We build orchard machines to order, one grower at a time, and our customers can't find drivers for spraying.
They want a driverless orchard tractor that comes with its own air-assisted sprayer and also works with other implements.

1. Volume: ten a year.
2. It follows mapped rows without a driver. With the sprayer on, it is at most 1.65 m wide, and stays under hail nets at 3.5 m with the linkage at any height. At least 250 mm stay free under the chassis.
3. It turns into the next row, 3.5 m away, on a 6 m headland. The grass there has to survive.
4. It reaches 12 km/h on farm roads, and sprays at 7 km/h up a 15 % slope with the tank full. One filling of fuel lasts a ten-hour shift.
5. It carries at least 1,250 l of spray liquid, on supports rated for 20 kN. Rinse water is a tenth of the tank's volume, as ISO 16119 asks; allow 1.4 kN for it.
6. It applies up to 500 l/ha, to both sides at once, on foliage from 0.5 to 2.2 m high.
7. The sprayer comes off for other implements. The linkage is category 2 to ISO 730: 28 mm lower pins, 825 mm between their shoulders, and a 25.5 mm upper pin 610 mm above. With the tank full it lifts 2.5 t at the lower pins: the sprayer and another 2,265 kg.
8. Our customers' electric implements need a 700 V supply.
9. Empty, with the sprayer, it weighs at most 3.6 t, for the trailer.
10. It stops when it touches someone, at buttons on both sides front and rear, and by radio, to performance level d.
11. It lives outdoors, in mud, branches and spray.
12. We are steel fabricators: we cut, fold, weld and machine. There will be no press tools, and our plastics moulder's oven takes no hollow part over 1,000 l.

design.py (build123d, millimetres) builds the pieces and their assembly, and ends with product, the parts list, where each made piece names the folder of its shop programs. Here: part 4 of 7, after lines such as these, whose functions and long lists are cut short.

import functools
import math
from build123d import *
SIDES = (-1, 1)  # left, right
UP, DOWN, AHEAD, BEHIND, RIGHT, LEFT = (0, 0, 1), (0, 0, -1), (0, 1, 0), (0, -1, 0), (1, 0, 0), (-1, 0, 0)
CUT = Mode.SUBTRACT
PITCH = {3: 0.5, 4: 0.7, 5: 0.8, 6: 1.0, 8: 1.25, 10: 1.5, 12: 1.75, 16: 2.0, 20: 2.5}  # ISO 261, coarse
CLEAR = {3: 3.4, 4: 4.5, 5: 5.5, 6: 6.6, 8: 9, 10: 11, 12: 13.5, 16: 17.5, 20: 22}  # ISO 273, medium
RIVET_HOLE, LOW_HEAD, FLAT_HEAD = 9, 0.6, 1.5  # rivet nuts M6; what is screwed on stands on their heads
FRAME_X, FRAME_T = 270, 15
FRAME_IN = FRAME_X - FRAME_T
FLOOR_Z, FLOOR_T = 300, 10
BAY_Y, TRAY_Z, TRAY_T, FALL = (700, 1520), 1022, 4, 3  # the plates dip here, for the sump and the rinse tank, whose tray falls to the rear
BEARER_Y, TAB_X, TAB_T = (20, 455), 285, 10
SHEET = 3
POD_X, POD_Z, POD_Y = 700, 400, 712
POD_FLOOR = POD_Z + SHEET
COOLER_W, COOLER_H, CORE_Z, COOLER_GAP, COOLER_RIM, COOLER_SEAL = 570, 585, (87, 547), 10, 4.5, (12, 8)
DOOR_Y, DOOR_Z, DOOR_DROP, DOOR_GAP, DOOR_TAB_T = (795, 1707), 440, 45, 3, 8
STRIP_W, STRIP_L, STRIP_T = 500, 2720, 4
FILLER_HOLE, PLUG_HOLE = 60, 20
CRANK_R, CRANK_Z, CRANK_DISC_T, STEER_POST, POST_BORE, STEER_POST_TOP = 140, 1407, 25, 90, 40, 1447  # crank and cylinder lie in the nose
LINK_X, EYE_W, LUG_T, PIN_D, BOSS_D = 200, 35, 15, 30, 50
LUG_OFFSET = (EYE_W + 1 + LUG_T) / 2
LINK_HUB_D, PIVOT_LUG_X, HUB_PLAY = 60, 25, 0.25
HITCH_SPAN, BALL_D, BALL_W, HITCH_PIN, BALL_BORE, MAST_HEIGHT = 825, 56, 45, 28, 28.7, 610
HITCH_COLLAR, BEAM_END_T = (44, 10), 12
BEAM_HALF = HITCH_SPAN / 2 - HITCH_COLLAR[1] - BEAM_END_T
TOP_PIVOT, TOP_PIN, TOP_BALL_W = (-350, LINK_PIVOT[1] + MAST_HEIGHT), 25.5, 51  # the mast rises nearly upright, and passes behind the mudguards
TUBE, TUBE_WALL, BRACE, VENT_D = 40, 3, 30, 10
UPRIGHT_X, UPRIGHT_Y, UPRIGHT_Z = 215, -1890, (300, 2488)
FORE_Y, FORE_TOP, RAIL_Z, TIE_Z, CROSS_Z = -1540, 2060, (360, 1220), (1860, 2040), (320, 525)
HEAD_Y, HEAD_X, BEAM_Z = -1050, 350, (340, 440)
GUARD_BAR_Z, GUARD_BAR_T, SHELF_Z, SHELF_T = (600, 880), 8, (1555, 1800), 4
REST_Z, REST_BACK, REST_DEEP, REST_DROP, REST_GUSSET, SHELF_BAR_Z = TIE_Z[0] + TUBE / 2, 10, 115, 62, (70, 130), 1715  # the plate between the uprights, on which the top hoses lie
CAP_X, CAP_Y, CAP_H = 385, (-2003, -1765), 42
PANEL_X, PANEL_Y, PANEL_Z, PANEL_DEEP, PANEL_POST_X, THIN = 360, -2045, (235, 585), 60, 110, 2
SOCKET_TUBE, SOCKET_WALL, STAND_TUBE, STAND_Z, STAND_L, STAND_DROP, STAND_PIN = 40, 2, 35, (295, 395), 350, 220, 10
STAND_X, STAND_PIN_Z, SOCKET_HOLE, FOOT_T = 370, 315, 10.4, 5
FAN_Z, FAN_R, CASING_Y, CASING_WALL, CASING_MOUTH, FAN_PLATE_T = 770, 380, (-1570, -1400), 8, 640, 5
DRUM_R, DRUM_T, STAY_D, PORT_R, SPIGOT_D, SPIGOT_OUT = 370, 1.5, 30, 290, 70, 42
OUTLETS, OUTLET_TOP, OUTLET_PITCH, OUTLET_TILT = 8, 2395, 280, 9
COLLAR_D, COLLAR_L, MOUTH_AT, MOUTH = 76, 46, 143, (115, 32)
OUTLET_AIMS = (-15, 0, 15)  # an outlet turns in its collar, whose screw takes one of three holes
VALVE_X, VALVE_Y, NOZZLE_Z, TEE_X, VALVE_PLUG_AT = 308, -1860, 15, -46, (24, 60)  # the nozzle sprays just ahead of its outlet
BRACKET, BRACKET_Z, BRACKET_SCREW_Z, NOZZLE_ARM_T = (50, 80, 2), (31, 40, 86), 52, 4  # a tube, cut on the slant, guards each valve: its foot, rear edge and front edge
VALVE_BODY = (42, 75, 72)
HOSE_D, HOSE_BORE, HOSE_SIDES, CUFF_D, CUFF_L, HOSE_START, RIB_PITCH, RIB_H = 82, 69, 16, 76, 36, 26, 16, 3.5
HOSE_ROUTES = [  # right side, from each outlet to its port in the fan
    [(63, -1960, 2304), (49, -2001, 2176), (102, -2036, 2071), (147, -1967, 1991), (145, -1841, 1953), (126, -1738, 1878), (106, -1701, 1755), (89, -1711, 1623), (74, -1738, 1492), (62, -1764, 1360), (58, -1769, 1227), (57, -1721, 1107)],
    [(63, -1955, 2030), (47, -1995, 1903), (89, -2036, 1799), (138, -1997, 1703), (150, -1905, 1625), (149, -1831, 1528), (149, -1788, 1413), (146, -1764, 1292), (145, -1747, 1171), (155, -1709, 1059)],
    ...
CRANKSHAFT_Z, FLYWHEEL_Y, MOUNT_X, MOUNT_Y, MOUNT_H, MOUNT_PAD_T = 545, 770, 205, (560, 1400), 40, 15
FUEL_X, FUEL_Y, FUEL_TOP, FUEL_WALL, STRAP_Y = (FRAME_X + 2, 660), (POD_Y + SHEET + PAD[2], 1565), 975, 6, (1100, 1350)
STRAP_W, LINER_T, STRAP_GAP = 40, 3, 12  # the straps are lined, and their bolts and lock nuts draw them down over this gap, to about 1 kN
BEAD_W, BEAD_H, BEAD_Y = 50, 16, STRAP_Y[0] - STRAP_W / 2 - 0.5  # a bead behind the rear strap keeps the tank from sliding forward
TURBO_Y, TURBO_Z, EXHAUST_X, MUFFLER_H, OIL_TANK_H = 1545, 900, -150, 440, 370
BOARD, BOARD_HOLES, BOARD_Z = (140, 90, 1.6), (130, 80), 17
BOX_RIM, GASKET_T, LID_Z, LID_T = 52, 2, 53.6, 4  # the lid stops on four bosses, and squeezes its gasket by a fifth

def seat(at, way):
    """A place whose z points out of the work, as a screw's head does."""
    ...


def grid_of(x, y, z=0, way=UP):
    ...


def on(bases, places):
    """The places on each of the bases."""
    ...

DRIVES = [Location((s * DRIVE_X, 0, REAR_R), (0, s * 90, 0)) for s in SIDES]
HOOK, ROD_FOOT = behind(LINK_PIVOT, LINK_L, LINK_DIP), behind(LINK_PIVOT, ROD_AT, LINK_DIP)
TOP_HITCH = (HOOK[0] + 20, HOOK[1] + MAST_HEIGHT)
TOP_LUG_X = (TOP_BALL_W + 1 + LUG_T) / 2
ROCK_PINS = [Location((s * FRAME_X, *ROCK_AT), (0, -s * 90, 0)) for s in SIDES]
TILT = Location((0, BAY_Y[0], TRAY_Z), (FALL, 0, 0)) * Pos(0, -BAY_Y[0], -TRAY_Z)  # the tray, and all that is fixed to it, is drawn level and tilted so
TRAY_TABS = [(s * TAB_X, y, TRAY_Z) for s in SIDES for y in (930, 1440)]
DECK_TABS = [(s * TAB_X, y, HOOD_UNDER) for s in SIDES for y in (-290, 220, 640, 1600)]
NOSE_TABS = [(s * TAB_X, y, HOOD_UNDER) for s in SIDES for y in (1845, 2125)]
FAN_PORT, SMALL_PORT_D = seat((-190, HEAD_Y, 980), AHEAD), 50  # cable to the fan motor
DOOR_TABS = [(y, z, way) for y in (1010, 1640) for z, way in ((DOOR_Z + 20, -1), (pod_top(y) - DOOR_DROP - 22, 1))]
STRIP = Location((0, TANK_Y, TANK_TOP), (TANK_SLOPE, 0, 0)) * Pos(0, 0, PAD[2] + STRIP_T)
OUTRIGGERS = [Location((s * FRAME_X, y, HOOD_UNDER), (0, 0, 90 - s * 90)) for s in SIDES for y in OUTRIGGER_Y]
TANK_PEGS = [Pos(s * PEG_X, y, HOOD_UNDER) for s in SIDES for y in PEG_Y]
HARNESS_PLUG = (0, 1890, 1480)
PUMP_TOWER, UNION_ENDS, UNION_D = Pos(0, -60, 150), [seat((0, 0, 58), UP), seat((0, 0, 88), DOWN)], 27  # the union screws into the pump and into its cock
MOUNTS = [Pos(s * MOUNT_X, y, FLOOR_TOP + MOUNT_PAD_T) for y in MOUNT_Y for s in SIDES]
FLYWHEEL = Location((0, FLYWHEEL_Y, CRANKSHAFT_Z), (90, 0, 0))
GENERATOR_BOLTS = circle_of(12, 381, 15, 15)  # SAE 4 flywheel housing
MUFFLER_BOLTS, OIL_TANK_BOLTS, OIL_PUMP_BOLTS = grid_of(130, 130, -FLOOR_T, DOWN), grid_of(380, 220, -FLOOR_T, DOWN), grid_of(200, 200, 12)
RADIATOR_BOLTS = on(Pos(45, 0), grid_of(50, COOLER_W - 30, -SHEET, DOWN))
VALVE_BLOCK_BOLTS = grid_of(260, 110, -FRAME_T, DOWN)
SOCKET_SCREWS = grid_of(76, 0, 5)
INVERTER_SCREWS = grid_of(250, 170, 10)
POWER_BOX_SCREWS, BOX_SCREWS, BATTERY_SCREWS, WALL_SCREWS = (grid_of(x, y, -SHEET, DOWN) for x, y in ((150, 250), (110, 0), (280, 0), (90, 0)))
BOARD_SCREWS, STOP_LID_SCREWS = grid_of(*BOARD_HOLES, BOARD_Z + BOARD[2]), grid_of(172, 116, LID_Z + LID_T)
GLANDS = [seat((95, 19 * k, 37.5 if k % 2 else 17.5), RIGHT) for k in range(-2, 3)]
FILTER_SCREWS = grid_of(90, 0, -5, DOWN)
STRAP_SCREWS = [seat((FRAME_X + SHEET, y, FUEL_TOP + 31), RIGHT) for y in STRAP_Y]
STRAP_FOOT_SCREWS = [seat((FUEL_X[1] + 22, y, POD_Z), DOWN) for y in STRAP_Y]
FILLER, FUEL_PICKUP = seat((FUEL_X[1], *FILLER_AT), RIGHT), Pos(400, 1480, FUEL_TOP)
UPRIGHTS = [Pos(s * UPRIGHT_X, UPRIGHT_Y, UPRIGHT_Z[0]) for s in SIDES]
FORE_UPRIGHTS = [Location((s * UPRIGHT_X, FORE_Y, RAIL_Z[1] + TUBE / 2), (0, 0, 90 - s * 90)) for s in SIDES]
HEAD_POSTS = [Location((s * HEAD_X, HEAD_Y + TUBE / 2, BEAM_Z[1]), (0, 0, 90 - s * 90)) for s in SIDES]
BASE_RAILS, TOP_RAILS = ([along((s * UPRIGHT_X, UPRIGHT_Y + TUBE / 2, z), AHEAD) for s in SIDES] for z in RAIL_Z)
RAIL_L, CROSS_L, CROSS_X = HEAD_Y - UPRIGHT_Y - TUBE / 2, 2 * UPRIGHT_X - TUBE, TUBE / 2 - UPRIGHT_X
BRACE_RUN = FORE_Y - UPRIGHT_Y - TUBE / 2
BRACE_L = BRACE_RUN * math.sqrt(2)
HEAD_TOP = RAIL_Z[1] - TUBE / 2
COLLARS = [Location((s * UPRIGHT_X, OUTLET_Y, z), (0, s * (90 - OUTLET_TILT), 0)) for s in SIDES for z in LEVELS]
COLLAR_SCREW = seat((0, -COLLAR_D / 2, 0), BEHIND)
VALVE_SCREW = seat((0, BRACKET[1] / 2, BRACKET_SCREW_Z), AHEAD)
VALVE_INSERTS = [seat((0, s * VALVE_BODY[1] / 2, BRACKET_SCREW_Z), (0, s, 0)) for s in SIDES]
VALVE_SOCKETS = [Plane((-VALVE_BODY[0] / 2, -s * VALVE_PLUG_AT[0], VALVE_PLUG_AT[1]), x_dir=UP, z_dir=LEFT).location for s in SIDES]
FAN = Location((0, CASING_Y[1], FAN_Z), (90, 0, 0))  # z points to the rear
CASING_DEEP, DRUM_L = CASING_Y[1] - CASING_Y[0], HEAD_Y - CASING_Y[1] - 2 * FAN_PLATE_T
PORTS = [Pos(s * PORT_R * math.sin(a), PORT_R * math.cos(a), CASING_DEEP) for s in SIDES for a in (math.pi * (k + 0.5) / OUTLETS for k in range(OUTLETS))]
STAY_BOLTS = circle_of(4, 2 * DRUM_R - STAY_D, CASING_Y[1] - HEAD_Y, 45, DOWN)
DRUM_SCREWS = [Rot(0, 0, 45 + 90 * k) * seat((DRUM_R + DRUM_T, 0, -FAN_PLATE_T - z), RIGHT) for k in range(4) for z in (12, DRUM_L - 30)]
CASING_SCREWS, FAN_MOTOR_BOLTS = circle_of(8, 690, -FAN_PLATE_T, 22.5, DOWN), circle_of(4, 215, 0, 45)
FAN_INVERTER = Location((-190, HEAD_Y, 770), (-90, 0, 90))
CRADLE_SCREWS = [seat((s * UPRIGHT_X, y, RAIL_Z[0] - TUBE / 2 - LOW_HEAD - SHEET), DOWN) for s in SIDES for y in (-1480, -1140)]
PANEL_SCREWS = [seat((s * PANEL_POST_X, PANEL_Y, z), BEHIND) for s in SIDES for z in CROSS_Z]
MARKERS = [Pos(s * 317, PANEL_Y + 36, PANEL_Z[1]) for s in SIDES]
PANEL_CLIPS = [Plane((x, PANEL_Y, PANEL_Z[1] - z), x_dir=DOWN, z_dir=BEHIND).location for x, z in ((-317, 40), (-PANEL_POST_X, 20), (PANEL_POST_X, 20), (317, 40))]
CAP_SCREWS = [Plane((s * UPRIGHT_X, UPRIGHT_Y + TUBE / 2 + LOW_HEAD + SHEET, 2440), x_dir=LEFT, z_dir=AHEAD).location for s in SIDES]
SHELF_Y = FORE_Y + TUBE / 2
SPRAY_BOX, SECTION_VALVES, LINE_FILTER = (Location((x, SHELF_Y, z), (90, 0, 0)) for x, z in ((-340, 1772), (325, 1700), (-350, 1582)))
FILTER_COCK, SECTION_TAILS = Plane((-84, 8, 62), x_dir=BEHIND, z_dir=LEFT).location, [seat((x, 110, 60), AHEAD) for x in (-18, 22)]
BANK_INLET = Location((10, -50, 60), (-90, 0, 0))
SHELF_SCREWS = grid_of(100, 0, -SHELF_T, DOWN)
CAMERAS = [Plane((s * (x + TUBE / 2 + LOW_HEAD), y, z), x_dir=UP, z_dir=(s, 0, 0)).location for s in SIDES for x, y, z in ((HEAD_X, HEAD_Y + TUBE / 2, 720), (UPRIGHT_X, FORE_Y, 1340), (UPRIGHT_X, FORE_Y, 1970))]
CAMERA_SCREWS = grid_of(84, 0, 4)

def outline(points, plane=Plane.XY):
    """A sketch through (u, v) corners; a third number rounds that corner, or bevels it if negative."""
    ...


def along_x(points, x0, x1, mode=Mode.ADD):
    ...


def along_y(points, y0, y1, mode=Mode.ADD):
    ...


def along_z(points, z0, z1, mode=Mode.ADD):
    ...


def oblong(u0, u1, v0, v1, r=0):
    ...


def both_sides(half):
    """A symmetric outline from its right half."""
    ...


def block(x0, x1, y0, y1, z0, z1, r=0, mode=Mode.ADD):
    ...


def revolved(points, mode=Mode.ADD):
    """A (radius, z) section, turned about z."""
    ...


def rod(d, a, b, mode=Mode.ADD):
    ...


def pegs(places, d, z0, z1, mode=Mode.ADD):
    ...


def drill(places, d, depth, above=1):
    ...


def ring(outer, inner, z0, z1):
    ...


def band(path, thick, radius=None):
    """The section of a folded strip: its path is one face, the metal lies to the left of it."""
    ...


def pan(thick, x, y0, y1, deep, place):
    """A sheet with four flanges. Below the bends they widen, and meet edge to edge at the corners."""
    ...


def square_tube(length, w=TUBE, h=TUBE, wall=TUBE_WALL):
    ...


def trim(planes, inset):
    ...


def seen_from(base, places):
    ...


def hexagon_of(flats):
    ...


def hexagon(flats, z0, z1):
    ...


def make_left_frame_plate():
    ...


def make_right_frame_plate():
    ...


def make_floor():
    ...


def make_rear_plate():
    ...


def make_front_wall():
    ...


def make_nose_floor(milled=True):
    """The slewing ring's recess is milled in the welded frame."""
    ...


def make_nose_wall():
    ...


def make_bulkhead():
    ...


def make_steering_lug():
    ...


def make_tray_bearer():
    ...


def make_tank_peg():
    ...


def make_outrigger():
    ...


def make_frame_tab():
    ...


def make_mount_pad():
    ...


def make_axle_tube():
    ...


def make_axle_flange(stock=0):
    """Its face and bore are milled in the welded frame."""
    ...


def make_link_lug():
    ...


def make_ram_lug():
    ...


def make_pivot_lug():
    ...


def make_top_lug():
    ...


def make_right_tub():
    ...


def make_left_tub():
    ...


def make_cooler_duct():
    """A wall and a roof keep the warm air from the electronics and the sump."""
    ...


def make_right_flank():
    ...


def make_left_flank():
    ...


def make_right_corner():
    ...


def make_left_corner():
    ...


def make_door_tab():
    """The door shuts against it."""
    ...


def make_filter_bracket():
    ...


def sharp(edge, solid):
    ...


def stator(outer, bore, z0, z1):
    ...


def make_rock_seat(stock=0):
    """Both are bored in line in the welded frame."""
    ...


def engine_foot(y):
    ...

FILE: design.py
def make_engine():
    rear, front = FLYWHEEL_Y + 90, FLYWHEEL_Y + 660
    with BuildPart() as engine:
        along_y(both_sides([(100, 330, 15), (115, 440), (160, 470), (160, 640), (120, 700), (120, 900), (95, 900), (90, 985, 25)]), rear, front)  # sump, block, head, rocker cover
        pegs([FLYWHEEL], 404, -90, 0)
        pegs([FLYWHEEL], 361.95, -12, 0, CUT)
        engine_foot(MOUNT_Y[1])
        for d, x, z in ((150, 0, CRANKSHAFT_Z), (110, 0, 790), (70, 150, 760)):  # pulleys
            rod(d, (x, front - 10, z), (x, front + 35, z))
        rod(110, (150, front - 170, 760), (150, front - 10, 760))  # alternator
        rod(95, (190, rear - 20, 560), (190, rear + 230, 560))  # starter
        block(150, 235, 1160, 1240, 600, 640, 10)
        rod(80, (200, 1200, 470), (200, 1200, 600))  # oil filter
        rod(64, (-150, rear + 50, 830), (-150, front - 60, 830))  # exhaust manifold
        rod(64, (150, rear + 50, 900), (150, front - 40, 900))  # intake manifold
        for k in range(4):
            y = rear + 105 + 112 * k
            rod(44, (-150, y, 830), (-100, y, 830))
            rod(44, (150, y, 900), (80, y, 890))
            rod(24, (0, y, 980), (0, y, 1002))  # injector
        rod(56, (-150, front - 75, 830), (-85, TURBO_Y - 15, TURBO_Z - 30))  # on to the turbine
        for d, x0, x1 in ((64, EXHAUST_X, 0), (130, -110, -60), (130, -20, 30)):  # turbocharger: outlet and bearing, turbine, compressor
            rod(d, (x0, TURBO_Y, TURBO_Z), (x1, TURBO_Y, TURBO_Z))
        rod(74, (EXHAUST_X, TURBO_Y, TURBO_Z - 50), (EXHAUST_X, TURBO_Y, TURBO_Z + 38))
        rod(64, (15, TURBO_Y - 8, TURBO_Z), (70, TURBO_Y + 17, TURBO_Z))  # compressor's inlet
        rod(46, (5, TURBO_Y - 30, TURBO_Z + 35), (140, front - 60, 955))  # charge pipe
        block(100, 195, front - 230, front - 30, 915, 988, 12)  # charge air cooler, on the intake manifold
        for x, z in ((-80, 935), (-150, 500)):  # coolant out and back
            rod(34, (x, 1250, z), (-195, 1250, z))
        block(150, 215, front - 80, front - 30, 590, 640, 10)  # oil filler's neck
        rod(26, (195, front - 40, 620), (195, front, 620))
        drill(on(FLYWHEEL, GENERATOR_BOLTS), 10, 15 + 26)
    return engine.part


def make_generator():
    with BuildPart() as generator:
        pegs([FLYWHEEL], 404, 0, 15)
        pegs([FLYWHEEL], 361.9, -8, 0)
        pegs([FLYWHEEL], 330, 15, 290)
        for z in range(50, 280, 45):  # ribs of the water jacket
            pegs([FLYWHEEL], 342, z, z + 12)
        block(-90, 90, 520, 680, CRANKSHAFT_Z + 120, CRANKSHAFT_Z + 225, 12)
        engine_foot(MOUNT_Y[0])
        drill(on(FLYWHEEL, GENERATOR_BOLTS), CLEAR[10], 15)
    return generator.part


def make_engine_mount():
    with BuildPart() as mount:
        revolved([(0, -14), (6, -14), (6, 0), (37.5, 0), (37.5, 4), (34, 8), (34, MOUNT_H - 8), (37.5, MOUNT_H - 4), (37.5, MOUNT_H), (6, MOUNT_H), (6, MOUNT_H + 30), (0, MOUNT_H + 30)])
    return mount.part


def core_frame(x0, x1):
    y, (low, high), wide = COOLER_W / 2 - 6, CORE_Z, COOLER_SEAL[0]
    along_x(oblong(-y, y, low - wide, high + wide), x0, x1)
    along_x(oblong(wide - y, y - wide, low, high), x0, x1, CUT)


def make_radiator():
    y, (low, high) = COOLER_W / 2, CORE_Z
    hub = (low + high) / 2
    with BuildPart() as cooler:
        block(0, 90, -y, y, 37, COOLER_H, 6)
        core_frame(-COOLER_RIM, 0)
        for s in SIDES:  # feet
            block(0, 90, s * (y - 15) - 15, s * (y - 15) + 15, 0, 37, 6)
        for z in range(low, high, 20):
            block(0, 6, 22 - y, y - 22, z + 2, z + 16, mode=CUT)
        rod(456, (90, 0, hub), (165, 0, hub))  # the fan's cowl
        rod(444, (90, 0, hub), (165, 0, hub), CUT)
        rod(140, (90, 0, hub), (185, 0, hub))
        with Locations(*[Pos(130, 0, hub) * Rot(360 * k / 7, 0, 0) * Pos(0, 0, 138) * Rot(0, 0, 25) for k in range(7)]):
            Box(4, 85, 150)
        for z in (60, COOLER_H - 28):  # stubs for the engine's hoses, and for the drives'
            rod(34, (90, 85 - y, z), (125, 85 - y, z))
            rod(12, (90, 28 - y, z), (115, 28 - y, z))
        drill(RADIATOR_BOLTS, 8, SHEET + 18)
    return cooler.part


def make_cooler_seal():
    """As sold; the door squeezes it by a third, so that the fan draws no warm air."""
    with BuildPart() as foam:
        core_frame(-COOLER_RIM - COOLER_SEAL[1], -COOLER_RIM)
    return foam.part


def make_header_tank():
    with BuildPart() as tank:
        block(-110, 110, -60, 60, 0, 85, 20)
        pegs(grid_of(110, 0), 50, 85, 105)  # a cap for each circuit
        drill(BOX_SCREWS, 6, 20)
    return tank.part


def make_air_cleaner():
    """It lies across the pod, with its lid to the door."""
    with BuildPart() as cleaner:
        block(-65, 65, -25, 25, 0, 40, 8)
        for d, x0, x1 in ((64, -150, -110), (124, -115, 150), (136, 80, 100)):
            rod(d, (x0, 0, 88), (x1, 0, 88))
        rod(56, (-70, 0, 88), (-70, 85, 88))  # inlet
        drill(WALL_SCREWS, 8, 20)
    return cleaner.part


def make_oil_filler():
    with BuildPart() as filler:
        block(-60, 60, -15, 15, 0, 24, 6)
        rod(64, (0, -40, 50), (0, 45, 50))
        rod(72, (0, 45, 50), (0, 62, 50))  # cap, with the dipstick
        rod(26, (0, -22, 50), (-62, -22, 50))
        drill(WALL_SCREWS, 8, 20)
    return filler.part


def make_fuel_filter():
    with BuildPart() as strainer:
        block(-60, 60, -22, 22, 0, 95, 8)
        rod(80, (0, 22, 52), (0, 125, 52))
        pegs(grid_of(60, 0), 10, 95, 112)
        drill(FILTER_SCREWS, 8, 21)
    return strainer.part


def make_exhaust_filter():
    with BuildPart() as muffler:
        block(-85, 85, -85, 85, 0, 16, 15)
        revolved([(0, -30), (35, -30), (35, 16), (92, 16), (92, 200), (98, 200), (98, 220), (92, 220), (92, MUFFLER_H, -15), (0, MUFFLER_H)])
        drill([Pos(0, 0, 10)], 66, 40, 0)
        drill(MUFFLER_BOLTS, 8, FLOOR_T + 16)
    return muffler.part


@functools.cache
def fuel_body(inset=0):
    with BuildPart() as body:
        block(FUEL_X[0] + inset, FUEL_X[1] - inset, FUEL_Y[0] + inset, FUEL_Y[1] - inset, POD_FLOOR + inset, FUEL_TOP - inset)
        fillet(body.edges(), 22 - inset)
        block(FUEL_X[0] + 50 + inset, FUEL_X[1] - 50 - inset, BEAD_Y - BEAD_W + inset, BEAD_Y - inset, FUEL_TOP - inset, FUEL_TOP + BEAD_H - inset, 15 - inset)
        fillet(body.edges().group_by(Axis.Z)[-1], 8 - inset)
        fillet([e for e in body.edges() if sharp(e, body.part)], 5 + inset)
    return body.part


def make_fuel_tank():
    """It lies between a pad on the tub's rear wall and the rear strap, and is free to grow forward."""
    with BuildPart() as tank:
        add(fuel_body())
        add(fuel_body(FUEL_WALL), mode=CUT)
        drill([FILLER], FILLER_HOLE, FUEL_WALL)
        drill([FUEL_PICKUP], 32, FUEL_WALL)
    return tank.part


def make_fuel_pickup():
    with BuildPart() as pickup:
        revolved([(0, -60), (15, -60), (16, -FUEL_WALL), (16, 0), (27, 0), (27, 6), (0, 6)])
        rod(12, (0, 0, -50), (0, 0, POD_FLOOR + FUEL_WALL + 12 - FUEL_TOP))  # dip tube
        pegs(grid_of(24, 0), 10, 6, 18)  # feed and return
    return pickup.part


def make_filler():  # neck and cap are drawn as one
    with BuildPart() as filler:
        revolved([(26, -FUEL_WALL), (30, -FUEL_WALL), (30, 0), (40, 0), (40, 6), (32, 6), (32, 26), (42, 26), (42, 48, -4), (0, 48), (0, 40), (26, 40)])
        block(-30, 30, -6, 6, 48, 58, 3)
    return filler.part


def make_fuel_strap():
    x, top, foot = FUEL_X[1] + LINER_T, FUEL_TOP + LINER_T, POD_FLOOR + STRAP_GAP
    with BuildPart() as strap:
        along_y(band([(FRAME_X, top + 44), (FRAME_X, top), (x, top), (x, foot), (x + 31, foot)], SHEET), -STRAP_W / 2, STRAP_W / 2)
        drill(seen_from(Pos(0, STRAP_Y[0], 0), STRAP_SCREWS[:1]), CLEAR[6], SHEET)
        drill(seen_from(Pos(0, STRAP_Y[0], 0), STRAP_FOOT_SCREWS[:1]), CLEAR[6], STRAP_GAP + 10)
    return strap.part


def make_strap_liner():
    with BuildPart() as liner:
        along_y(band([(FRAME_X + 25, FUEL_TOP), (FUEL_X[1], FUEL_TOP), (FUEL_X[1], POD_FLOOR + 40)], LINER_T, 22), -15, 15)
    return liner.part


def make_oil_tank():
    """Filler and filter face the rear plate's cover."""
    with BuildPart() as tank:
        block(-240, 240, -145, 145, 0, OIL_TANK_H, 20)
        rod(50, (0, -135, 290), (0, -205, 345))
        rod(66, (0, -197, 339), (0, -213, 351))
        block(-40, 40, -235, -140, 215, 255, 10)
        rod(94, (0, -198, 70), (0, -198, 215))
        rod(30, (-180, -80, OIL_TANK_H), (-180, -80, OIL_TANK_H + 25))  # return
        block(-236, 236, -141, 141, 18, OIL_TANK_H - 18, 16, CUT)
        drill(OIL_TANK_BOLTS, 8, FLOOR_T + 16)
        drill([Pos(0, 0, OIL_TANK_H)], 170, 18)
        drill(on(Pos(0, 0, OIL_TANK_H), OIL_PUMP_BOLTS), 10, 12 + 16)
    return tank.part


def make_oil_pump():
    """The motor stands on the reservoir, and the pump hangs in the oil."""
    with BuildPart() as pump:
        block(-120, 170, -120, 120, 0, 12, 10)
        rod(196, (0, 0, 12), (0, 0, 280))
        block(-135, -80, -45, 45, 190, 270, 8)
        rod(26, (145, -80, 12), (145, -80, 37))  # pressure
        rod(150, (0, 0, -90), (0, 0, 0))  # bell housing, SAE B
        block(-55, 55, -60, 60, -220, -90, 35)
        rod(70, (0, 0, -325), (0, 0, -220))  # suction strainer
        drill(OIL_PUMP_BOLTS, CLEAR[10], 12)
    return pump.part


def make_valve_block():
    with BuildPart() as valves:
        block(-150, 150, -70, -35, 0, 90)
        block(-150, 150, 35, 70, 0, 90)
        block(-150, 150, -70, 70, 45, 110)
        for x in (-105, -35, 35, 105):  # proportional solenoids: steering, lift and two spare
            rod(42, (x, 0, 110), (x, 0, 170))
        drill(VALVE_BLOCK_BOLTS, 8, FRAME_T + 18)
    return valves.part


def make_implement_socket():
    with BuildPart() as socket:
        block(-48, 48, -36, 36, 0, 5, 10)
        revolved([(0, -30), (25, -30), (25, 5), (30, 5), (30, 55, -4), (18, 55), (18, 85), (0, 85)])
        drill(SOCKET_SCREWS, CLEAR[6], 5)
    return socket.part


def inverter(liquid):
    with BuildPart() as case:
        block(-138, 138, -100, 100, 0, 10, 10)
        block(-112, 112, -95, 95, 10, 80, 14)
        for y in range(-78, 80, 26 if liquid else 13):
            block(-40, 60 if liquid else 100, y - 2, y + 2, 80, 88 if liquid else 100)
        pegs([Pos(-78, y) for y in (-55, 0, 55)], 32, 80, 100)  # plugs: link, signals, motor
        if liquid:
            pegs([Pos(88, y) for y in (-60, 60)], 18, 80, 96)
        drill(INVERTER_SCREWS, CLEAR[8], 10)
    return case.part


def sealed_box(x, y, z, screws, thread):
    """A cast box with a lid and tapped holes in its underside."""
    block(-x / 2, x / 2, -y / 2, y / 2, 0, z - 14, 10)
    block(-x / 2 - 3, x / 2 + 3, -y / 2 - 3, y / 2 + 3, z - 14, z, 13)
    drill(screws, thread, 20)


def make_power_box():
    with BuildPart() as box:
        sealed_box(190, 310, 200, POWER_BOX_SCREWS, 8)
        pegs([Pos(x, y) for x in (-45, 45) for y in (-100, 0, 100)], 34, 200, 222)
    return box.part


def make_controller():
    with BuildPart() as box:
        sealed_box(190, 110, 62, BOX_SCREWS, 6)
        for x in range(-80, 10, 16):
            block(x, x + 5, -48, 48, 62, 74)
        block(35, 85, -42, 42, 62, 84, 6)
    return box.part


def make_battery():
    with BuildPart() as battery:
        sealed_box(350, 124, 215, BATTERY_SCREWS, 8)
        pegs(grid_of(250, 0), 18, 215, 235)
    return battery.part


def box_rim(z0, z1, floor=0):
    block(-95, 95, -66, 66, z0, z1, 10)
    along_z([(-78, -62, 4), (78, -62, 4), (78, -51, 2), (91, -51, 2), (91, 51, 2), (78, 51, 2), (78, 62, 4), (-78, 62, 4)], z0 + floor, z1, CUT)


def make_stop_box():
    with BuildPart() as box:
        box_rim(0, BOX_RIM, 4)
        pegs(BOARD_SCREWS, 8, 4 - BOARD_Z - BOARD[2], -BOARD[2])
        pegs(BOX_SCREWS, 16, -SHEET - 13, -SHEET)
        pegs(STOP_LID_SCREWS, 8, BOX_RIM - LID_Z - LID_T, -LID_T)
        drill(BOARD_SCREWS, 2.2, BOARD[2] + 10)
        drill(STOP_LID_SCREWS, 3.2, 20)
        drill(BOX_SCREWS, 3.8, SHEET + 11)
        drill(GLANDS, 16.4, 4)
    return box.part


def make_stop_box_gasket():
    with BuildPart() as gasket:
        box_rim(BOX_RIM, BOX_RIM + GASKET_T)
        drill(STOP_LID_SCREWS, 9, 10)
    return gasket.part


def make_stop_box_lid():
    with BuildPart() as lid:
        block(-95, 95, -66, 66, LID_Z, LID_Z + LID_T, 10)
        drill(STOP_LID_SCREWS, CLEAR[4], LID_T)
    return lid.part


def make_cable_gland():
    with BuildPart() as gland:
        hexagon(19, 0, 15)
        revolved([(0, -11), (8, -11), (8, 5), (9, 5), (9, 23), (0, 23)])
        Hole(5)
    return gland.part


def make_gland_nut():
    with BuildPart() as fixing:
        hexagon(22, 0, 5)
        Hole(8)
    return fixing.part


def make_stop_board():
    with BuildPart() as board:
        block(-BOARD[0] / 2, BOARD[0] / 2, -BOARD[1] / 2, BOARD[1] / 2, 0, BOARD[2])
        drill(grid_of(*BOARD_HOLES, BOARD[2]), 3.2, BOARD[2])
    return board.part

# Sprayer frame. Tubes run along their own z.

def tube_of(length, place=None, nuts=(), vent=20, **section):
    """Where welds shut its ends, it has a hole near each, by which the galvaniser's zinc runs in and out."""
    with BuildPart() as tube:
        square_tube(length, **section)
        if nuts:
            drill(seen_from(place, nuts), RIVET_HOLE, 10)
        if vent:
            drill([seat((0, section.get("h", TUBE) / 2, z), AHEAD) for z in (vent, length - vent)], VENT_D, 8)
    return tube.part


def upright(k):
    return tube_of(UPRIGHT_Z[1] - UPRIGHT_Z[0], UPRIGHTS[k], [CAP_SCREWS[k]], vent=0)


def make_left_upright():
    return upright(0)


def make_right_upright():
    return upright(1)


def make_fore_upright():
    return tube_of(FORE_TOP - RAIL_Z[1] - TUBE / 2, FORE_UPRIGHTS[1], on(CAMERAS[4:], CAMERA_SCREWS))


def make_head_post():
    return tube_of(HEAD_TOP - BEAM_Z[1], HEAD_POSTS[1], on(CAMERAS[3], CAMERA_SCREWS))


def make_head_bar():
    return tube_of(2 * HEAD_X + TUBE, vent=0)


def make_base_rail():
    return tube_of(RAIL_L, BASE_RAILS[1], CRADLE_SCREWS[2:])


def make_top_rail():
    return tube_of(RAIL_L)


def make_mast_tie():
    return tube_of(BRACE_RUN - TUBE / 2)


def make_cross_tube():
    return tube_of(CROSS_L)


def make_hose_rest():
    rear = UPRIGHT_Y - TUBE / 2
    with BuildPart() as rest:
        along_x(band([(rear + REST_DEEP, REST_Z), (rear + REST_BACK, REST_Z), (rear + REST_BACK, REST_Z - REST_DROP)], SHELF_T), CROSS_X, -CROSS_X)
    return rest.part


def make_mast_brace():
    """At 45 degrees, from the fore upright's top to the rear upright."""
    with BuildPart() as brace:
        with Locations((0, 0, -TUBE)):
            add(tube_of(BRACE_L + 2 * TUBE, vent=2 * TUBE, w=BRACE, h=BRACE, wall=2))
        trim([Plane((0, 0, 0), z_dir=(0, -1, -1)), Plane((0, 0, BRACE_L), z_dir=(0, -1, 1))], 0)
    return brace.part


def make_hitch_beam():
    return tube_of(2 * BEAM_HALF, w=80, h=BEAM_Z[1] - BEAM_Z[0], wall=5)


def make_beam_end():
    with BuildPart() as end:
        along_x(oblong(HEAD_Y, HEAD_Y + 80, *BEAM_Z, 10), -BEAM_END_T / 2, BEAM_END_T / 2)
        drill([seat((BEAM_END_T / 2, *HOOK), RIGHT)], HITCH_PIN, BEAM_END_T)
    return end.part


def make_head_rib():
    y, z = TOP_HITCH
    with BuildPart() as rib:
        along_x([(HEAD_Y + 6, BEAM_Z[1]), (HEAD_Y + 60, BEAM_Z[1]), (HEAD_Y + 60, z - 160), (y + 36, z - 30, 40), (y + 36, z + 30, 40), (HEAD_Y + 34, HEAD_TOP), (HEAD_Y + 6, HEAD_TOP)], -LUG_T / 2, LUG_T / 2)
        drill([seat((LUG_T / 2, y, z), RIGHT)], TOP_PIN, LUG_T)
    return rib.part


def make_guard_bar():
    x, y = UPRIGHT_X + TUBE / 2, UPRIGHT_Y + 6
    with BuildPart() as bar:
        along_z(band([(x, y), (x + 60, y), (x + 118, y + 58), (x + 118, -1645)], GUARD_BAR_T), -18, 18)
    return bar.part


def make_rest_gusset():
    (wide, long), x, y = REST_GUSSET, -CROSS_X, UPRIGHT_Y - TUBE / 2 + REST_DEEP
    with BuildPart() as gusset:
        along_z([(x + 10, y - 40), (x + 10, y + long), (x - 10, y + long), (x - 25, y + 25, 40), (x - wide, y - 10), (x - wide, y - 40)], -SHELF_T / 2, SHELF_T / 2)
    return gusset.part


def make_stand_socket():
    with BuildPart() as socket:
        square_tube(STAND_Z[1] - STAND_Z[0], SOCKET_TUBE, SOCKET_TUBE, SOCKET_WALL)
        rod(SOCKET_HOLE, (-SOCKET_TUBE, 0, STAND_PIN_Z - STAND_Z[0]), (SOCKET_TUBE, 0, STAND_PIN_Z - STAND_Z[0]), CUT)
    return socket.part


def make_stand_leg():
    """Pinned by its upper hole, it holds the hitch pins 100 above the lowered hooks."""
    with BuildPart() as leg:
        square_tube(STAND_L, STAND_TUBE, STAND_TUBE)
        for z in (STAND_PIN_Z - STAND_Z[0] + FOOT_T, STAND_PIN_Z - STAND_Z[0] + FOOT_T + STAND_DROP):
            rod(CLEAR[STAND_PIN], (-STAND_TUBE, 0, z), (STAND_TUBE, 0, z), CUT)
    return leg.part


def make_stand_foot():
    with BuildPart() as foot:
        block(-40, 40, -40, 40, -FOOT_T, 0, 10)
        Hole(VENT_D / 2)
    return foot.part


def make_stand_pin():
    """Along x. A sprung ball near its tip keeps it in."""
    x = SOCKET_TUBE / 2
    with BuildPart() as pin:
        rod(STAND_PIN, (-x - 12, 0, 0), (x, 0, 0))
        rod(22, (x, 0, 0), (x + 14, 0, 0))
        with Locations((-x - 1.2, 0, 3.5)):
            Sphere(2)
    return pin.part


def make_shelf():
    """A wing on each side, and a bar between them."""
    (low, high), x = SHELF_Z, -CROSS_X + 5
    right = [(x, SHELF_BAR_Z - 25, 10), (x, low, 10), (414, low, 15), (414, high, 15), (x, high, 10), (x, SHELF_BAR_Z + 25, 10)]
    with BuildPart() as shelf:
        along_y(both_sides(right), SHELF_Y, SHELF_Y + SHELF_T)
        drill(on([SPRAY_BOX, SECTION_VALVES, LINE_FILTER], SHELF_SCREWS), CLEAR[6], SHELF_T)
    return shelf.part


def make_bank_guard():
    """It keeps branches off the section valves."""
    with BuildPart() as guard:
        along_y(band([(-70, 0), (74, 0), (74, 160)], SHEET), -150, 105)
        drill(SHELF_SCREWS, CLEAR[6], SHELF_T + SHEET)
    return guard.part


def make_collar():
    with BuildPart() as collar:
        ring(COLLAR_D, COLLAR_D - 4, -COLLAR_L / 2, COLLAR_L / 2)
        drill([COLLAR_SCREW], 5.5, 4)
    return collar.part


def make_panel_post():
    length = UPRIGHT_Y - TUBE / 2 - PANEL_Y - THIN
    with BuildPart() as post:
        rod(22, (0, 0, -THIN), (0, 0, -THIN - length))
        drill([Location()], 8, 22)
    return post.part


def make_rear_panel():
    with BuildPart() as panel:
        pan(THIN, PANEL_X, *PANEL_Z, PANEL_DEEP, Location((0, PANEL_Y, 0), (90, 0, 0)))
        drill(PANEL_SCREWS + MARKERS, CLEAR[8], THIN)
        drill(PANEL_CLIPS, CLEAR[6], THIN)
    return panel.part


def make_marker_lamp():
    with BuildPart() as lamp:
        revolved([(0, -14), (4, -14), (4, 0), (17, 0), (17, 36, -3), (0, 36)])
    return lamp.part


def make_cable_clip():
    """Behind the rear panel, for the marker lamps' cable."""
    with BuildPart() as clip:
        block(-7, 16, -6, 6, -THIN - 1.5, -THIN)
        rod(10, (16, -6, -THIN - 5), (16, 6, -THIN - 5))
        rod(6, (16, -6, -THIN - 5), (16, 6, -THIN - 5), CUT)
        drill([Location()], CLEAR[6], 10)
    return clip.part


def make_mast_cap():
    with BuildPart() as cap:
        pan(THIN, CAP_X, *CAP_Y, CAP_H, Pos(0, 0, UPRIGHT_Z[1] + THIN))
    return cap.part


def make_cap_tab():
    with BuildPart() as tab:
        block(-18, 18, -12, UPRIGHT_Z[1] - CAP_SCREWS[0].position.Z, -SHEET, 0)
        Hole(CLEAR[6] / 2)
    return tab.part


def make_fan_cradle():
    low = CRADLE_SCREWS[0].position.Z
    with BuildPart() as cradle:
        along_y(band([(UPRIGHT_X - 20, low), (340, low), (340, 560)], SHEET), -230, 230)
        drill(seen_from(Pos(0, -1310, 0), CRADLE_SCREWS[2:]), CLEAR[6], SHEET)
    return cradle.part


# Fan: z points to the rear from the casing's front

def make_fan_wall():
    side, notch, leg_top = HEAD_X + 24, STAND_X - SOCKET_TUBE / 2, STAND_Z[0] + STAND_L
    with BuildPart() as wall:  # its lower corners pass the parking legs
        along_y(both_sides([(180, FAN_Z - DRUM_R - 4, 40), (notch, BEAM_Z[1] + 10, 10), (notch, leg_top, 10), (side, leg_top + side - notch, 10), (side, FAN_Z + DRUM_R + 4, 40)]), HEAD_Y - FAN_PLATE_T, HEAD_Y)
        drill(on(FAN, STAY_BOLTS), CLEAR[10], FAN_PLATE_T)
        drill(on(FAN_INVERTER, INVERTER_SCREWS), CLEAR[8], 20)
        drill([FAN_PORT], SMALL_PORT_D, FAN_PLATE_T)
    return wall.part


def make_inlet_plate():
    with BuildPart() as plate:
        with BuildSketch():
            Circle(FAN_R)
            with BuildSketch(mode=CUT) as openings:
                Circle(240)
                Circle(130, mode=CUT)
                Rectangle(500, 36, mode=CUT, rotation=45)
                Rectangle(500, 36, mode=CUT, rotation=-45)
                fillet(openings.vertices(), 12)
        extrude(amount=-FAN_PLATE_T)
        Hole(90.5)
        drill(CASING_SCREWS, CLEAR[6], FAN_PLATE_T)
        drill(FAN_MOTOR_BOLTS, CLEAR[12], FAN_PLATE_T)
    return plate.part


def make_fan_stay():
    with BuildPart() as stay:
        rod(STAY_D, (0, 0, 0), (0, 0, DRUM_L))
        drill([Pos(0, 0, DRUM_L)], 10, 18)
        drill(seen_from(Rot(0, 0, 45) * Location((DRUM_R - STAY_D / 2, 0, -FAN_PLATE_T), (180, 0, 0)), DRUM_SCREWS[:2]), 6, DRUM_T + STAY_D + 1)
    return stay.part


def make_fan_guard():
    seam = 0.3
    with BuildPart() as guard:
        revolve(Rot(0, 0, seam / 2 - 90) * outline(oblong(DRUM_R, DRUM_R + DRUM_T, -FAN_PLATE_T - DRUM_L + 1, -FAN_PLATE_T - 1), Plane.XZ), Axis.Z, 360 - seam)
        turns = [k * 2.5 for k in range(144) if k % 36 != 18 and k != 108]
        with Locations(*[Rot(0, 0, turn) * Pos(DRUM_R, 0, -FAN_PLATE_T - DRUM_L / 2 + s * 80) for turn in turns for s in SIDES]):
            Box(10, 10, 150, mode=CUT)
        drill(DRUM_SCREWS, CLEAR[6], 4)
    return guard.part


@functools.cache
def casing_body(inset=0):
    with BuildPart() as body:
        revolved([(0, FLAT_HEAD + inset), (FAN_R - inset, FLAT_HEAD + inset, 12 - inset), (FAN_R - inset, CASING_DEEP - inset, 48 - inset), (0, CASING_DEEP - inset)])
    return body.part


def make_fan_casing():
    with BuildPart() as casing:
        add(casing_body())
        add(casing_body(CASING_WALL), mode=CUT)
        drill([Pos(0, 0, FLAT_HEAD + CASING_WALL)], CASING_MOUTH, CASING_WALL)
        drill(PORTS, SPIGOT_D, CASING_WALL)
        drill(CASING_SCREWS, RIVET_HOLE, FAN_PLATE_T + FLAT_HEAD + CASING_WALL + 1)
    return casing.part


def make_casing_seal():
    with BuildPart() as tape:
        ring(CASING_MOUTH + 30, CASING_MOUTH + 6, 0, 2)  # squeezed to the rivet nuts' heads
    return tape.part


def make_fan_port():
    with BuildPart() as port:
        ring(SPIGOT_D, SPIGOT_D - 6, -CASING_WALL, SPIGOT_OUT)
    return port.part


def make_fan_motor():
    z = -FAN_PLATE_T
    with BuildPart() as housing:
        revolved([(19.1, 0), (90, 0), (90, z), (125, z), (125, z - 16), (92, z - 16), (92, z - 250, -8), (0, z - 250), (0, z - 244), (19.1, z - 244), (19.1, z - 226), (84, z - 226), (84, z - 20), (19.1, z - 20)])
        with Locations(*[Rot(0, 0, 15 * k) * Pos(96, 0, z - 135) for k in range(24) if k % 6 != 3]):
            Box(14, 4, 200)
        block(-35, 35, 88, 135, z - 230, z - 150, 8)
        drill(FAN_MOTOR_BOLTS, 12, FAN_PLATE_T + 16)
    return housing.part


def make_fan_stator():
    with BuildPart() as pack:
        stator(168, 112, -227, -29)
    return pack.part


def make_fan_rotor():
    with BuildPart() as rotor:
        revolved([(0, 94), (16, 94), (16, 35), (19, 35), (19, -25.2), (25, -25.2), (25, -49), (55, -49), (55, -207), (25, -207), (25, -230.8), (19, -230.8), (19, -247), (0, -247)])
        block(-5, 5, 0, 19, 40, 90)  # key, to DIN 6885
        drill([Pos(0, 0, 94)], 12, 32)
    return rotor.part


def make_impeller():
    with BuildPart() as wheel:
        revolved([(16, 35), (40, 35), (48, 91), (300, 91), (300, 95), (16, 95)])
        revolved([(240, 3), (244, 3), (256, 22), (300, 30), (300, 33), (254, 25)])
        for k in range(12):
            extrude(Rot(0, 0, 30 * k) * outline([(296, -5), (298, -3), (257, 43), (255, 45)], Plane.XY.offset(25)), 68, dir=UP)
        block(-5, 5, 0, 19, 35, 95, mode=CUT)
    return wheel.part


def make_impeller_washer():
    with BuildPart() as washer:
        ring(50, CLEAR[12], 0, 5)
    return washer.part


# Outlets, valves and hoses

def make_outlet():
    rows = [(COLLAR_L / 2, COLLAR_D - 1, COLLAR_D - 2), (62, 90, 52), (100, 102, 37), (MOUTH_AT, *MOUTH)]
    bore, neck, start, wall = 32, COLLAR_D / 2 - 2.5, -HOSE_START - CUFF_L, 2.8
    with BuildPart() as outlet:
        loft([outline(oblong(-w / 2, w / 2, -h / 2, h / 2, h / 2 - 0.5), Plane.XY.offset(z)) for z, w, h in rows])
        for z, w, h in rows:
            with BuildSketch(Plane.XY.offset(z)):
                SlotOverall(w - 2 * wall, h - 2 * wall)
        loft(ruled=True, mode=CUT)
        revolved([(bore, start), (SPIGOT_D / 2 - 1, start), (SPIGOT_D / 2, start + 2), (SPIGOT_D / 2, -HOSE_START), (neck, -HOSE_START), (neck, COLLAR_L / 2),
                  (neck + 3.5, COLLAR_L / 2), (neck + 3.5, COLLAR_L / 2 + 3), (neck, COLLAR_L / 2 + 8), (bore - 1, COLLAR_L / 2 + 8), (bore, COLLAR_L / 2)])  # a bead joins spigot and flare
        revolve(Rot(0, 0, min(OUTLET_AIMS) - 105) * outline(oblong(bore - 10, bore + 1, -6, 6), Plane.XZ), Axis.Z, max(OUTLET_AIMS) - min(OUTLET_AIMS) + 30)
        drill([Rot(0, 0, turn) * COLLAR_SCREW for turn in OUTLET_AIMS], 3.8, 14)
    return outlet.part


def make_nozzle_bracket():
    (w, h, wall), (foot, rear, front) = BRACKET, BRACKET_Z
    with BuildPart() as bracket:
        square_tube(front + 1, w, h, wall)
        along_x([(-h / 2, foot), (h / 2, foot), (h / 2, front), (-h / 2, rear)], -w, w, Mode.INTERSECT)
        drill([VALVE_SCREW], CLEAR[6], wall)
    return bracket.part


def make_nozzle_arm():
    """From the upright to the bracket's rear wall."""
    root, (foot, rear, _) = UPRIGHT_X + TUBE / 2, BRACKET_Z
    with BuildPart() as arm:
        along_y([(root, -30), (VALVE_X - 10, -10, 20), (VALVE_X + 20, foot - 6, 10), (VALVE_X + 20, rear), (VALVE_X - 20, rear), (VALVE_X - 45, 12, 10), (root, 8)], -NOZZLE_ARM_T / 2, NOZZLE_ARM_T / 2)
    return arm.part


def make_nozzle_valve():
    """Its coil stands up into the bracket; the liquid runs through its tee to the next one."""
    w, h, top = VALVE_BODY
    with BuildPart() as valve:
        block(-w / 2, w / 2, -h / 2, h / 2, NOZZLE_Z + 8, top, -5)
        hexagon(24, top, top + 6)
        hexagon(10, top + 6, top + 10)
        rod(28, (TEE_X, 0, NOZZLE_Z), (38, 0, NOZZLE_Z))
        with Locations((TEE_X, 0, NOZZLE_Z)):
            Box(18, 30, 30)
            Cylinder(6, 70)
        drill(VALVE_INSERTS, 6, 14)
        drill(VALVE_SOCKETS, 8, 8)
    return valve.part


def make_nozzle():
    with BuildPart() as cap:
        rod(24, (38, 0, NOZZLE_Z), (53, 0, NOZZLE_Z))
        block(40, 48, -3, 3, NOZZLE_Z - 17, NOZZLE_Z + 17)
    return cap.part


def make_nozzle_tip():
    with BuildPart() as tip:
        rod(14, (53, 0, NOZZLE_Z), (66, 0, NOZZLE_Z))
        block(62, 66, -1, 1, NOZZLE_Z - 8, NOZZLE_Z + 8, mode=CUT)
    return tip.part


def make_valve_plug():
    with BuildPart() as plug:
        block(-6, 6, -8, 8, 0, 24, -2)
        rod(8, (0, 0, 0), (0, 0, -8))
    return plug.part


def hose_ends(k):
    return COLLARS[OUTLETS + k] * Pos(0, 0, -HOSE_START - CUFF_L), FAN * PORTS[OUTLETS + k] * Pos(0, 0, SPIGOT_OUT)


def hose_skin(path, d, rib):
    """The flats round a path, and their two open ends: equal lengths that are mitred to each other, with a rib on the middle of each."""
    count = round(path.length / RIB_PITCH)
    step, at, end, before, last = path.length / count, path @ 0, path @ 1, path % 0, path % 1
    across, rings = (Vector(AHEAD) - before * before.dot(Vector(AHEAD))).normalized(), []

    def mitred(crest, way, place, normal):
        lines = [(corner, way * step / 2 - out * rib) for corner, out in crest]
        return [corner + line * ((place - corner).dot(normal) / line.dot(normal)) for corner, line in lines]

    for aim in (at + before * step, *(path @ (n / count) for n in range(2, count - 1)), end - last * step, end):
        way = (aim - at).normalized()
        mitre = (before + way).normalized()
        across -= mitre * 2 * across.dot(mitre)
        outs = [across * math.cos(math.tau * k / HOSE_SIDES) + way.cross(across) * math.sin(math.tau * k / HOSE_SIDES) for k in range(HOSE_SIDES)]
        crest = [(at + way * step / 2 + out * (d / 2 + rib), out) for out in outs]
        rings += [mitred(crest, -way, at, mitre)] + [[corner for corner, _ in crest]] * bool(rib)
        at, before = at + way * step, way
    rings.append(mitred(crest, way, end, last))
    faces = [Face(Wire.make_polygon([a[k - 1], a[k], b[k], b[k - 1]])) for a, b in zip(rings, rings[1:]) for k in range(HOSE_SIDES)]
    return faces, Wire.make_polygon(rings[0]), Wire.make_polygon(rings[-1])


@functools.cache
def air_hose(k):
    """A ribbed hose of the right side, with a smooth cuff at each end; between the cuffs it is drawn in flats"""
    first, last = hose_ends(k)
    points = [first.position, *map(Vector, HOSE_ROUTES[k]), last.position]
    step = sum((b - a).length for a, b in zip(points, points[1:])) / (len(points) - 1)
    leave, enter = -Plane(first).z_dir, -Plane(last).z_dir
    path = Edge.make_spline(points, [leave * step, enter * step], parameters=list(range(len(points))), scale=False)
    outside, *outer_ends = hose_skin(path, HOSE_D - 2 * RIB_H, RIB_H)
    inside, *inner_ends = hose_skin(path, HOSE_BORE, 0)
    faces = outside + inside
    for at, way, outer, inner in zip((points[0], points[-1]), (-leave, enter), outer_ends, inner_ends):
        rim, bore = (Wire.make_circle(d / 2, Plane(at, z_dir=way)) for d in (CUFF_D, SPIGOT_D))
        faces += [Face(rim, [outer]), Face(bore, [inner]), Face(rim, [bore]).translate(way * CUFF_L), *(Face.extrude(wire.edge(), way * CUFF_L) for wire in (rim, bore))]
    with BuildPart() as hose:
        add(Solid(Shell(faces)).fix(), clean=False)
    return hose.part


def make_hose_tie():
    with BuildPart() as tie:
        with BuildSketch():
            SlotCenterToCenter(86, HOSE_D + 3)
            SlotCenterToCenter(86, HOSE_D, mode=CUT)
        extrude(amount=3, both=True)
    return tie.part


def make_spray_box():
    with BuildPart() as box:
        block(-86, 86, -135, 135, 0, 95, 8)
        block(-88, 88, -137, 137, 95, 120, 10)
        block(-45, 70, -70, 75, 116, 120, 5, CUT)  # display
        for s in SIDES:  # the lid's latches
            for x in (-45, 45):
                block(x - 14, x + 14, s * 138 - 4, s * 138 + 4, 80, 122, 2)
        drill(SHELF_SCREWS, 6, SHELF_T + 14)
    return box.part


def make_section_valves():
    with BuildPart() as valves:
        block(-64, 64, -40, 100, SHEET, 22, -8)
        block(-36, 40, -50, 110, 22, 84, -8)  # manifold
        for y in (-16, 32, 80):  # a motor on each valve
            block(-48, 52, y - 21, y + 21, 84, 126, -8)
            rod(26, (0, y, 126), (0, y, 138))
        drill(SHELF_SCREWS, 6, SHELF_T + 17)
        drill([BANK_INLET * seat((0, 0, 0), DOWN)], UNION_D, 14)
        drill(SECTION_TAILS, 16, 14)
    return valves.part


def make_valve_fittings():
    """Under the manifold: a union, the flow meter with its pick-up, a cross with a pressure sensor and a plug, and the inlet's tail."""
    with BuildPart() as fittings:
        rod(UNION_D, (0, 0, 12), (0, 0, -145))
        rod(16, (0, 0, -145), (0, 0, -185))
        for flats, z0, z1 in ((46, -24, 0), (36, -46, -32), (41, -98, -84), (36, -156, -142)):
            hexagon(flats, z0, z1)
        rod(22, (0, 0, -65), (0, -46, -65))
        rod(30, (0, -24, -65), (0, -36, -65))
        rod(22, (-34, 0, -120), (36, 0, -120))
        for x in (-44, 32):
            along_x([(y, z - 120) for y, z in hexagon_of(27)], x, x + 13)
    return fittings.part


def make_section_tail():
    with BuildPart() as tail:
        hexagon(27, 0, 20)
        rod(16, (0, 0, -12), (0, 0, 44))
    return tail.part


def make_line_filter():
    """The flushing cock stands on the outside, the filter's head and bowl on the inside."""
    z = FILTER_COCK.position.Z
    with BuildPart() as strainer:
        block(-64, 64, -16, 22, 0, 18, -6)
        for x, section in ((-52, [(22, -95), (30, -95), (30, -68), (24, -68), (24, -26), (32, -16), (32, 26), (26, 32), (26, 44)]),
                           (45, [(18, -112), (27, -100), (27, -34), (36, -34), (36, -14), (31, -14), (31, 30), (24, 36)])):
            revolve(Pos(x, 0, z) * outline([(0, section[0][1]), *section, (0, section[-1][1])]), Axis((x, 0, z), AHEAD))
            block(x - 12, x + 12, -10, 20, 18, z - 20)
        rod(34, FILTER_COCK.position, (80, 8, z))
        rod(10, FILTER_COCK.position, (FILTER_COCK * Pos(0, 0, 14)).position)
        rod(22, (45, 8, z), (45, 8, z + 42))
        drill(SHELF_SCREWS, 6, SHELF_T + 14)
    return strainer.part


def make_camera():
    with BuildPart() as camera:
        block(-54, 54, -14, 14, 0, 4, 4)
        block(-30, 28, -22, 22, 4, 38, 6)
        rod(26, (0, 0, 38), (0, 0, 50))
        drill(CAMERA_SCREWS, CLEAR[6], 4)
    return camera.part


def placed(piece, places):
    return [place * piece for place in places]


def every(name, last, first=1):
    return [f"{name}-{k}" for k in range(first, last + 1)]


def made(material, finish, *names):
    return {name: {"folder": name.lower().replace(" ", "_"), "material": material, "finish": finish} for name in names}


def standard(size, *names, finish="zinc steel"):
    return {name: {"bought": size, "finish": finish} for name in names}


def part(bought, material, finish, grams, *threads):
    return {"bought": bought, "material": material, "finish": finish, "grams": grams, "threads": sum(threads, [])}


def thread(places, d, start, end, male=False, pitch=None):
    """A thread at each place, from one depth under it to another."""
    return [{"male": male, "d": d, "pitch": pitch or PITCH[d], "from": list((place * Pos(0, 0, -start)).position), "to": list((place * Pos(0, 0, -end)).position)} for place in places]


def joined(how, first, *others):
    return [[first, other, how] for other in others]


def paired(how, firsts, others):
    return [[a, b, how] for a, b in zip(firsts, others)]


def hinge(name, base, body, at, axis, span=None):
    return {"name": name, "type": "hinge", "on": base, "moves": body, "at": list(at), "axis": list(axis), **({"range": list(span)} if span else {})}


def put(copies, way, travel):
    return {"put": [copies] if isinstance(copies, str) else copies, "from": list(way), "travel": travel}


def led(copies, *moves):
    return {"put": [copies] if isinstance(copies, str) else copies, "path": [list(move) for move in moves]}


def cable(d, finish, leaves, enters, **ways):
    """Its points, body by body, and the directions in which it leaves its first plug and enters its last."""
    through = [[body.replace("_", " "), list(point)] for body, points in ways.items() for point in points]
    through[0].append(list(leaves))
    through[-1].append(list(enters))
    return {"d": d, "finish": finish, "through": through}


def to_strip(place, lane):
    """From the plug in the nose, up between the tank's halves, and along its lane under the deck strip."""
    x, y, _ = (STRIP.inverse() * place).position
    riser, level = (STRIP.inverse() * Pos(HARNESS_PLUG)).position.Y + lane, -STRIP_T - 7.2
    way = math.copysign(1, y - riser)
    run = [(lane, v, level) for v in (riser + way * 90, riser + way * 120, riser + way * 150, (riser + y) / 2, y - way * 150, y - way * 120, y - way * 90)] if abs(y - riser) > 320 else []
    across = [(lane + (x - lane) * share, y, level) for share in (0.2, 0.5, 0.8)] if abs(x) > 100 else [(x, y - way * 25, -28)]
    return [HARNESS_PLUG, *((STRIP * Pos(p)).position for p in ((0, riser, -300), (0, riser, -60), *run, *across, (x, y, 0)))]


def group(name, first, *steps):
    return {"group": name, "steps": [{"put": [first] if isinstance(first, str) else first}, *steps]}


def fitted(name, places, travel=60, first=1, back=False):
    """Copies that come along the z of their places, as screws do: one step for each direction."""
    ways = {}
    for k, place in enumerate(places, first):
        ways.setdefault(tuple(round(v, 6) for v in Plane(place).z_dir * (-1 if back else 1)), []).append(f"{name}-{k}")
    return [put(copies, way, travel) for way, copies in ways.items()]


def round_in(name, base, places, first=1):
    """Bolts of a flange that come in from the side, then along their axis."""
    return [led(f"{name}-{k}", Plane(base * place).z_dir * 45, ((base * place).position - (base * Pos(0, 0, place.position.Z)).position) * 0.8) for k, place in enumerate(places, first)]


if __name__ == "__main__":
    assembly = Compound(children=[
        Pos(-FRAME_X, 0, 0) * make_left_frame_plate(),  # Left frame plate-1
        Pos(FRAME_IN, 0, 0) * make_right_frame_plate(),  # Right frame plate-1
        Location() * make_floor(),  # Floor-1
        Location() * make_rear_plate(),  # Rear plate-1
        Location() * make_front_wall(),  # Front wall-1
        Location() * make_nose_floor(),  # Nose floor-1
        Location() * make_nose_wall(),  # Nose wall-1
        Location() * make_bulkhead(),  # Bulkhead-1
        *placed(make_tray_bearer(), [TILT * Pos(0, y, TRAY_Z) for y in BEARER_Y]),  # Tray bearer
        *placed(make_tank_peg(), TANK_PEGS),  # Tank peg
        *placed(make_rock_seat(), ROCK_PINS),  # Rock seat
        *placed(make_steering_lug(), [Pos(0, 0, CRANK_Z + s * LUG_OFFSET) for s in SIDES]),  # Steering lug

        *placed(make_frame_tab(), [base * Location(at, (0, 0, 180 * (at[0] < 0))) for base, tabs in ((TILT, TRAY_TABS), (Location(), DECK_TABS + NOSE_TABS)) for at in tabs]),  # Frame tab
        *placed(make_outrigger(), OUTRIGGERS),  # Outrigger
        *placed(make_mount_pad(), MOUNTS),  # Mount pad
        *placed(make_axle_tube(), DRIVES),  # Axle tube
        *placed(make_axle_flange(), DRIVES),  # Axle flange
        *placed(make_link_lug(), [Pos(s * (LINK_X + LUG_OFFSET), 0, 0) for s in SIDES]),  # Link lug
        *placed(make_ram_lug(), [Pos(s * (LINK_X - LUG_OFFSET), 0, 0) for s in SIDES]),  # Ram lug
        *placed(make_pivot_lug(), [Pos(s * PIVOT_LUG_X, 0, 0) for s in SIDES]),  # Pivot lug
        *placed(make_top_lug(), [Pos(s * TOP_LUG_X, 0, 0) for s in SIDES]),  # Top lug
        Location() * make_left_tub(),  # Left tub-1
        Location() * make_right_tub(),  # Right tub-1
        Location() * make_left_flank(),  # Left flank-1
        Location() * make_right_flank(),  # Right flank-1
        Location() * make_left_corner(),  # Left corner-1
        Location() * make_right_corner(),  # Right corner-1
        *placed(make_door_tab(), [Location((s * (POD_X - SHEET - DOOR_TAB_T / 2), y, z), (90 - way * 90, 0, 0)) for s in SIDES for y, z, way in DOOR_TABS]),  # Door tab
        Location() * make_filter_bracket(),  # Filter bracket-1
        Location() * make_cooler_duct(),  # Cooler duct-1
